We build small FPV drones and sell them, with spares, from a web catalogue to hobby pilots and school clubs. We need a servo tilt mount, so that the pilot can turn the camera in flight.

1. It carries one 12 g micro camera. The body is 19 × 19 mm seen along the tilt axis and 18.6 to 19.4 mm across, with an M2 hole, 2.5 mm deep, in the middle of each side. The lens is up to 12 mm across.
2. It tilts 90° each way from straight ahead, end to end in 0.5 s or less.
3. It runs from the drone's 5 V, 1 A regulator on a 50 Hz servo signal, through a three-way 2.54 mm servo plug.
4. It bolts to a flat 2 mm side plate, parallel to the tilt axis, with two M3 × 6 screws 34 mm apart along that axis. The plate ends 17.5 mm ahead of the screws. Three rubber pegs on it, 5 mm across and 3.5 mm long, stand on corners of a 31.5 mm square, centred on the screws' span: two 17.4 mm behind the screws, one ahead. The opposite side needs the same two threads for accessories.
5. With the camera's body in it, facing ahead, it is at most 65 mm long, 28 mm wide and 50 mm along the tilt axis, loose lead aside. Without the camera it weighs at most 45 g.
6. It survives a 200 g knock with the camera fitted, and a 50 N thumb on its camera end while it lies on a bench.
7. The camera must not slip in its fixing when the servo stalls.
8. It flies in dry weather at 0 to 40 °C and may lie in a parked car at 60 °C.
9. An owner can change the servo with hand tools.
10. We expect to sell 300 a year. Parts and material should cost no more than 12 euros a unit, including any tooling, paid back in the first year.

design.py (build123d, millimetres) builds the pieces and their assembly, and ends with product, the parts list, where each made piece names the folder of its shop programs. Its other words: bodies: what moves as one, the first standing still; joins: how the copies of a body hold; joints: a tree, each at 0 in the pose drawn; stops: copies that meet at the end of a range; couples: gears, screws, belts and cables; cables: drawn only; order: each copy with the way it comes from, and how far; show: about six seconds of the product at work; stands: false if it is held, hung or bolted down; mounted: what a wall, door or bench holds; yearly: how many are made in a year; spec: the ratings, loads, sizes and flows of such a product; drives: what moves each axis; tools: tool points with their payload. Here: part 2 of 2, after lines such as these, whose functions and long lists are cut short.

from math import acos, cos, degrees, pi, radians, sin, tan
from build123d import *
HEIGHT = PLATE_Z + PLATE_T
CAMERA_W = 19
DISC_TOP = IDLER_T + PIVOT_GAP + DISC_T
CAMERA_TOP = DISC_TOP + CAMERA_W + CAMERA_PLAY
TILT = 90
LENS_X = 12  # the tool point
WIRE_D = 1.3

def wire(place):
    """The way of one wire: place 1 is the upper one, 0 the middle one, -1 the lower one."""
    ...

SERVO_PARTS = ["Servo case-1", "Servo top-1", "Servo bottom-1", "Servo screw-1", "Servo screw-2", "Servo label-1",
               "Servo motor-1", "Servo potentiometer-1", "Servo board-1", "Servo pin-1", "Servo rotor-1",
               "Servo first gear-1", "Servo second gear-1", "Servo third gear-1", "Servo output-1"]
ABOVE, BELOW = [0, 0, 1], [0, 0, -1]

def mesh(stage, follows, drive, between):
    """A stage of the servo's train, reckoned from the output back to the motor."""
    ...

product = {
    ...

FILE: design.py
    # The motor drives and the tilt follows; the couples are listed the other way round, from the controlled axis
    "couples": [
        {"follows": "servo output", "drive": "tilt", "ratio": -1, "between": ["Drive gear-1", "Driven gear-1"]},
        mesh(3, "third gear", "servo output", ["Servo third gear-1", "Servo output-1"]),
        mesh(2, "second gear", "third gear", ["Servo second gear-1", "Servo third gear-1"]),
        mesh(1, "first gear", "second gear", ["Servo first gear-1", "Servo second gear-1"]),
        mesh(0, "rotor", "first gear", ["Servo rotor-1", "Servo first gear-1"]),
    ],
    # At 4.8 V the servo stalls at 0.157 N m and runs free at 600 degrees a second; the open pair is 1:1 and loses 10%.
    # The maker gives no lasting torque: a third of the stall torque is an estimate.
    "drives": [{"joint": "tilt", "by": ["Servo case-1", "Servo output-1"], "rated": 0.05, "peak": 0.14, "speed": 600, "brake": False}],
    "tools": [{"on": "Driven gear-1", "at": [LENS_X, 0, CAMERA_TOP - CAMERA_W / 2], "payload_kg": 0.012}],
    # Supply: one rail, 5 V (4.8 to 6) at 1 A from the drone's regulator; the servo draws 0.25 A moving and 0.7 A stalled.
    # Brown is ground, red the supply and orange the 50 Hz pulse; 26 AWG, 2 A, from the plug to the servo's board.
    # The motor's tabs are soldered to the board's bridge, and the 5 k potentiometer's legs to its feedback input.
    # It has no brake, fan, fuse or stop button: the drone's regulator limits the current and switches it off.
    # The camera's own lead leaves its back on the open side, below the gears, in a slack loop tied to the long standoff.
    # As packed the servo's lead crosses the camera's sweep. Before a camera is fitted it is unwound, led flat over the
    # idler plate, 4 mm under the camera, and tied to the same standoff; only the packed way is drawn
    "cables": [
        {"d": WIRE_D, "finish": "#5a3a30 plastic", "through": wire(1)},
        {"d": WIRE_D, "finish": "#c81e32 plastic", "through": wire(0)},
        {"d": WIRE_D, "finish": "#f0962d plastic", "through": wire(-1)},
    ],
    "order": [
        {"put": ["Idler plate-1"]},
        {"put": ["Insert-1"], "from": [0, -1, 0], "travel": 8},
        {"put": ["Insert-2"], "from": [0, 1, 0], "travel": 8},
        {"put": ["Idler disc-1"], "from": ABOVE, "travel": 25},
        # The disc lies on its face, and a sleeve presses on the inner ring.
        {"put": ["Outer ring-1", "Inner ring-1"], "from": BELOW, "travel": 8},
        {"put": ["Short standoff-1", "Dowel-1"], "from": ABOVE, "travel": 30},
        {"put": ["Button screw-1"], "from": BELOW, "travel": 15},
        # The servo goes in as one unit, with its front tab cut off.
        {"put": SERVO_PARTS, "from": ABOVE, "travel": 36},
        {"put": ["Tab screw-1"], "from": ABOVE, "travel": 25},
        {"put": ["Standoff-1"], "from": [0, -1, 0], "travel": 10},
        {"put": ["Button screw-3"], "from": BELOW, "travel": 15},
        # The servo is run to its middle before the horn goes on.
        {"put": ["Servo horn-1"], "from": ABOVE, "travel": 10},
        {"put": ["Drive gear-1"], "from": ABOVE, "travel": 10},
        {"put": ["Tapping screw-1"], "from": ABOVE, "travel": 12},
        {"group": "gear side", "steps": [
            {"put": ["Gear plate-1"]},
            {"put": ["Insert-3"], "from": [0, -1, 0], "travel": 8},
            {"put": ["Insert-4"], "from": [0, 1, 0], "travel": 8},
            # A sleeve presses on the outer ring; then the anvil backs the inner ring, so that no press goes through the balls.
            {"put": ["Outer ring-2", "Inner ring-2"], "from": BELOW, "travel": 15},
            {"put": ["Driven gear-1"], "from": BELOW, "travel": 15},
        ]},
        {"put": ["@gear side"], "from": ABOVE, "travel": 15},
        {"put": ["Button screw-2", "Long screw-1"], "from": ABOVE, "travel": 25},
        {"put": ["Plug-1", "Contact-1", "Contact-2", "Contact-3"], "from": [0, -1, 0], "travel": 15},
    ],
    "show": [
        {"move": {"tilt": TILT, "idler": TILT}, "seconds": 1.2},
        {"move": {"tilt": -TILT, "idler": -TILT}, "seconds": 2.2},
        {"move": {"tilt": 30, "idler": 30}, "seconds": 1.6},
        {"move": {"tilt": 0, "idler": 0}, "seconds": 1},
    ],
    # In use its wall side is bolted to the airframe, with the tilt axis level. The airframe ends, or is cut out,
    # where the camera and its lens sweep.
    "stands": False,
    "mounted": ["Insert-2", "Insert-4"],
    "spec": {"grams": 40, "volts": 5, "watts": 3.5, "loads": [
        {"joint": "tilt", "newton_metres": 0.177},  # the servo stalled at 6 V
        # A 12 g camera in a knock of 200 g, shared by its two pivots
        {"on": "Driven gear-1", "newtons": 12, "way": [1, 0, 0], "at": [0, 0, CAMERA_TOP]},
        {"on": "Idler disc-1", "newtons": 12, "way": [1, 0, 0], "at": [0, 0, DISC_TOP]},
        {"on": "Gear plate-1", "newtons": 50, "way": BELOW, "at": [0, 0, HEIGHT]},  # a thumb on the nose
    ]},
}
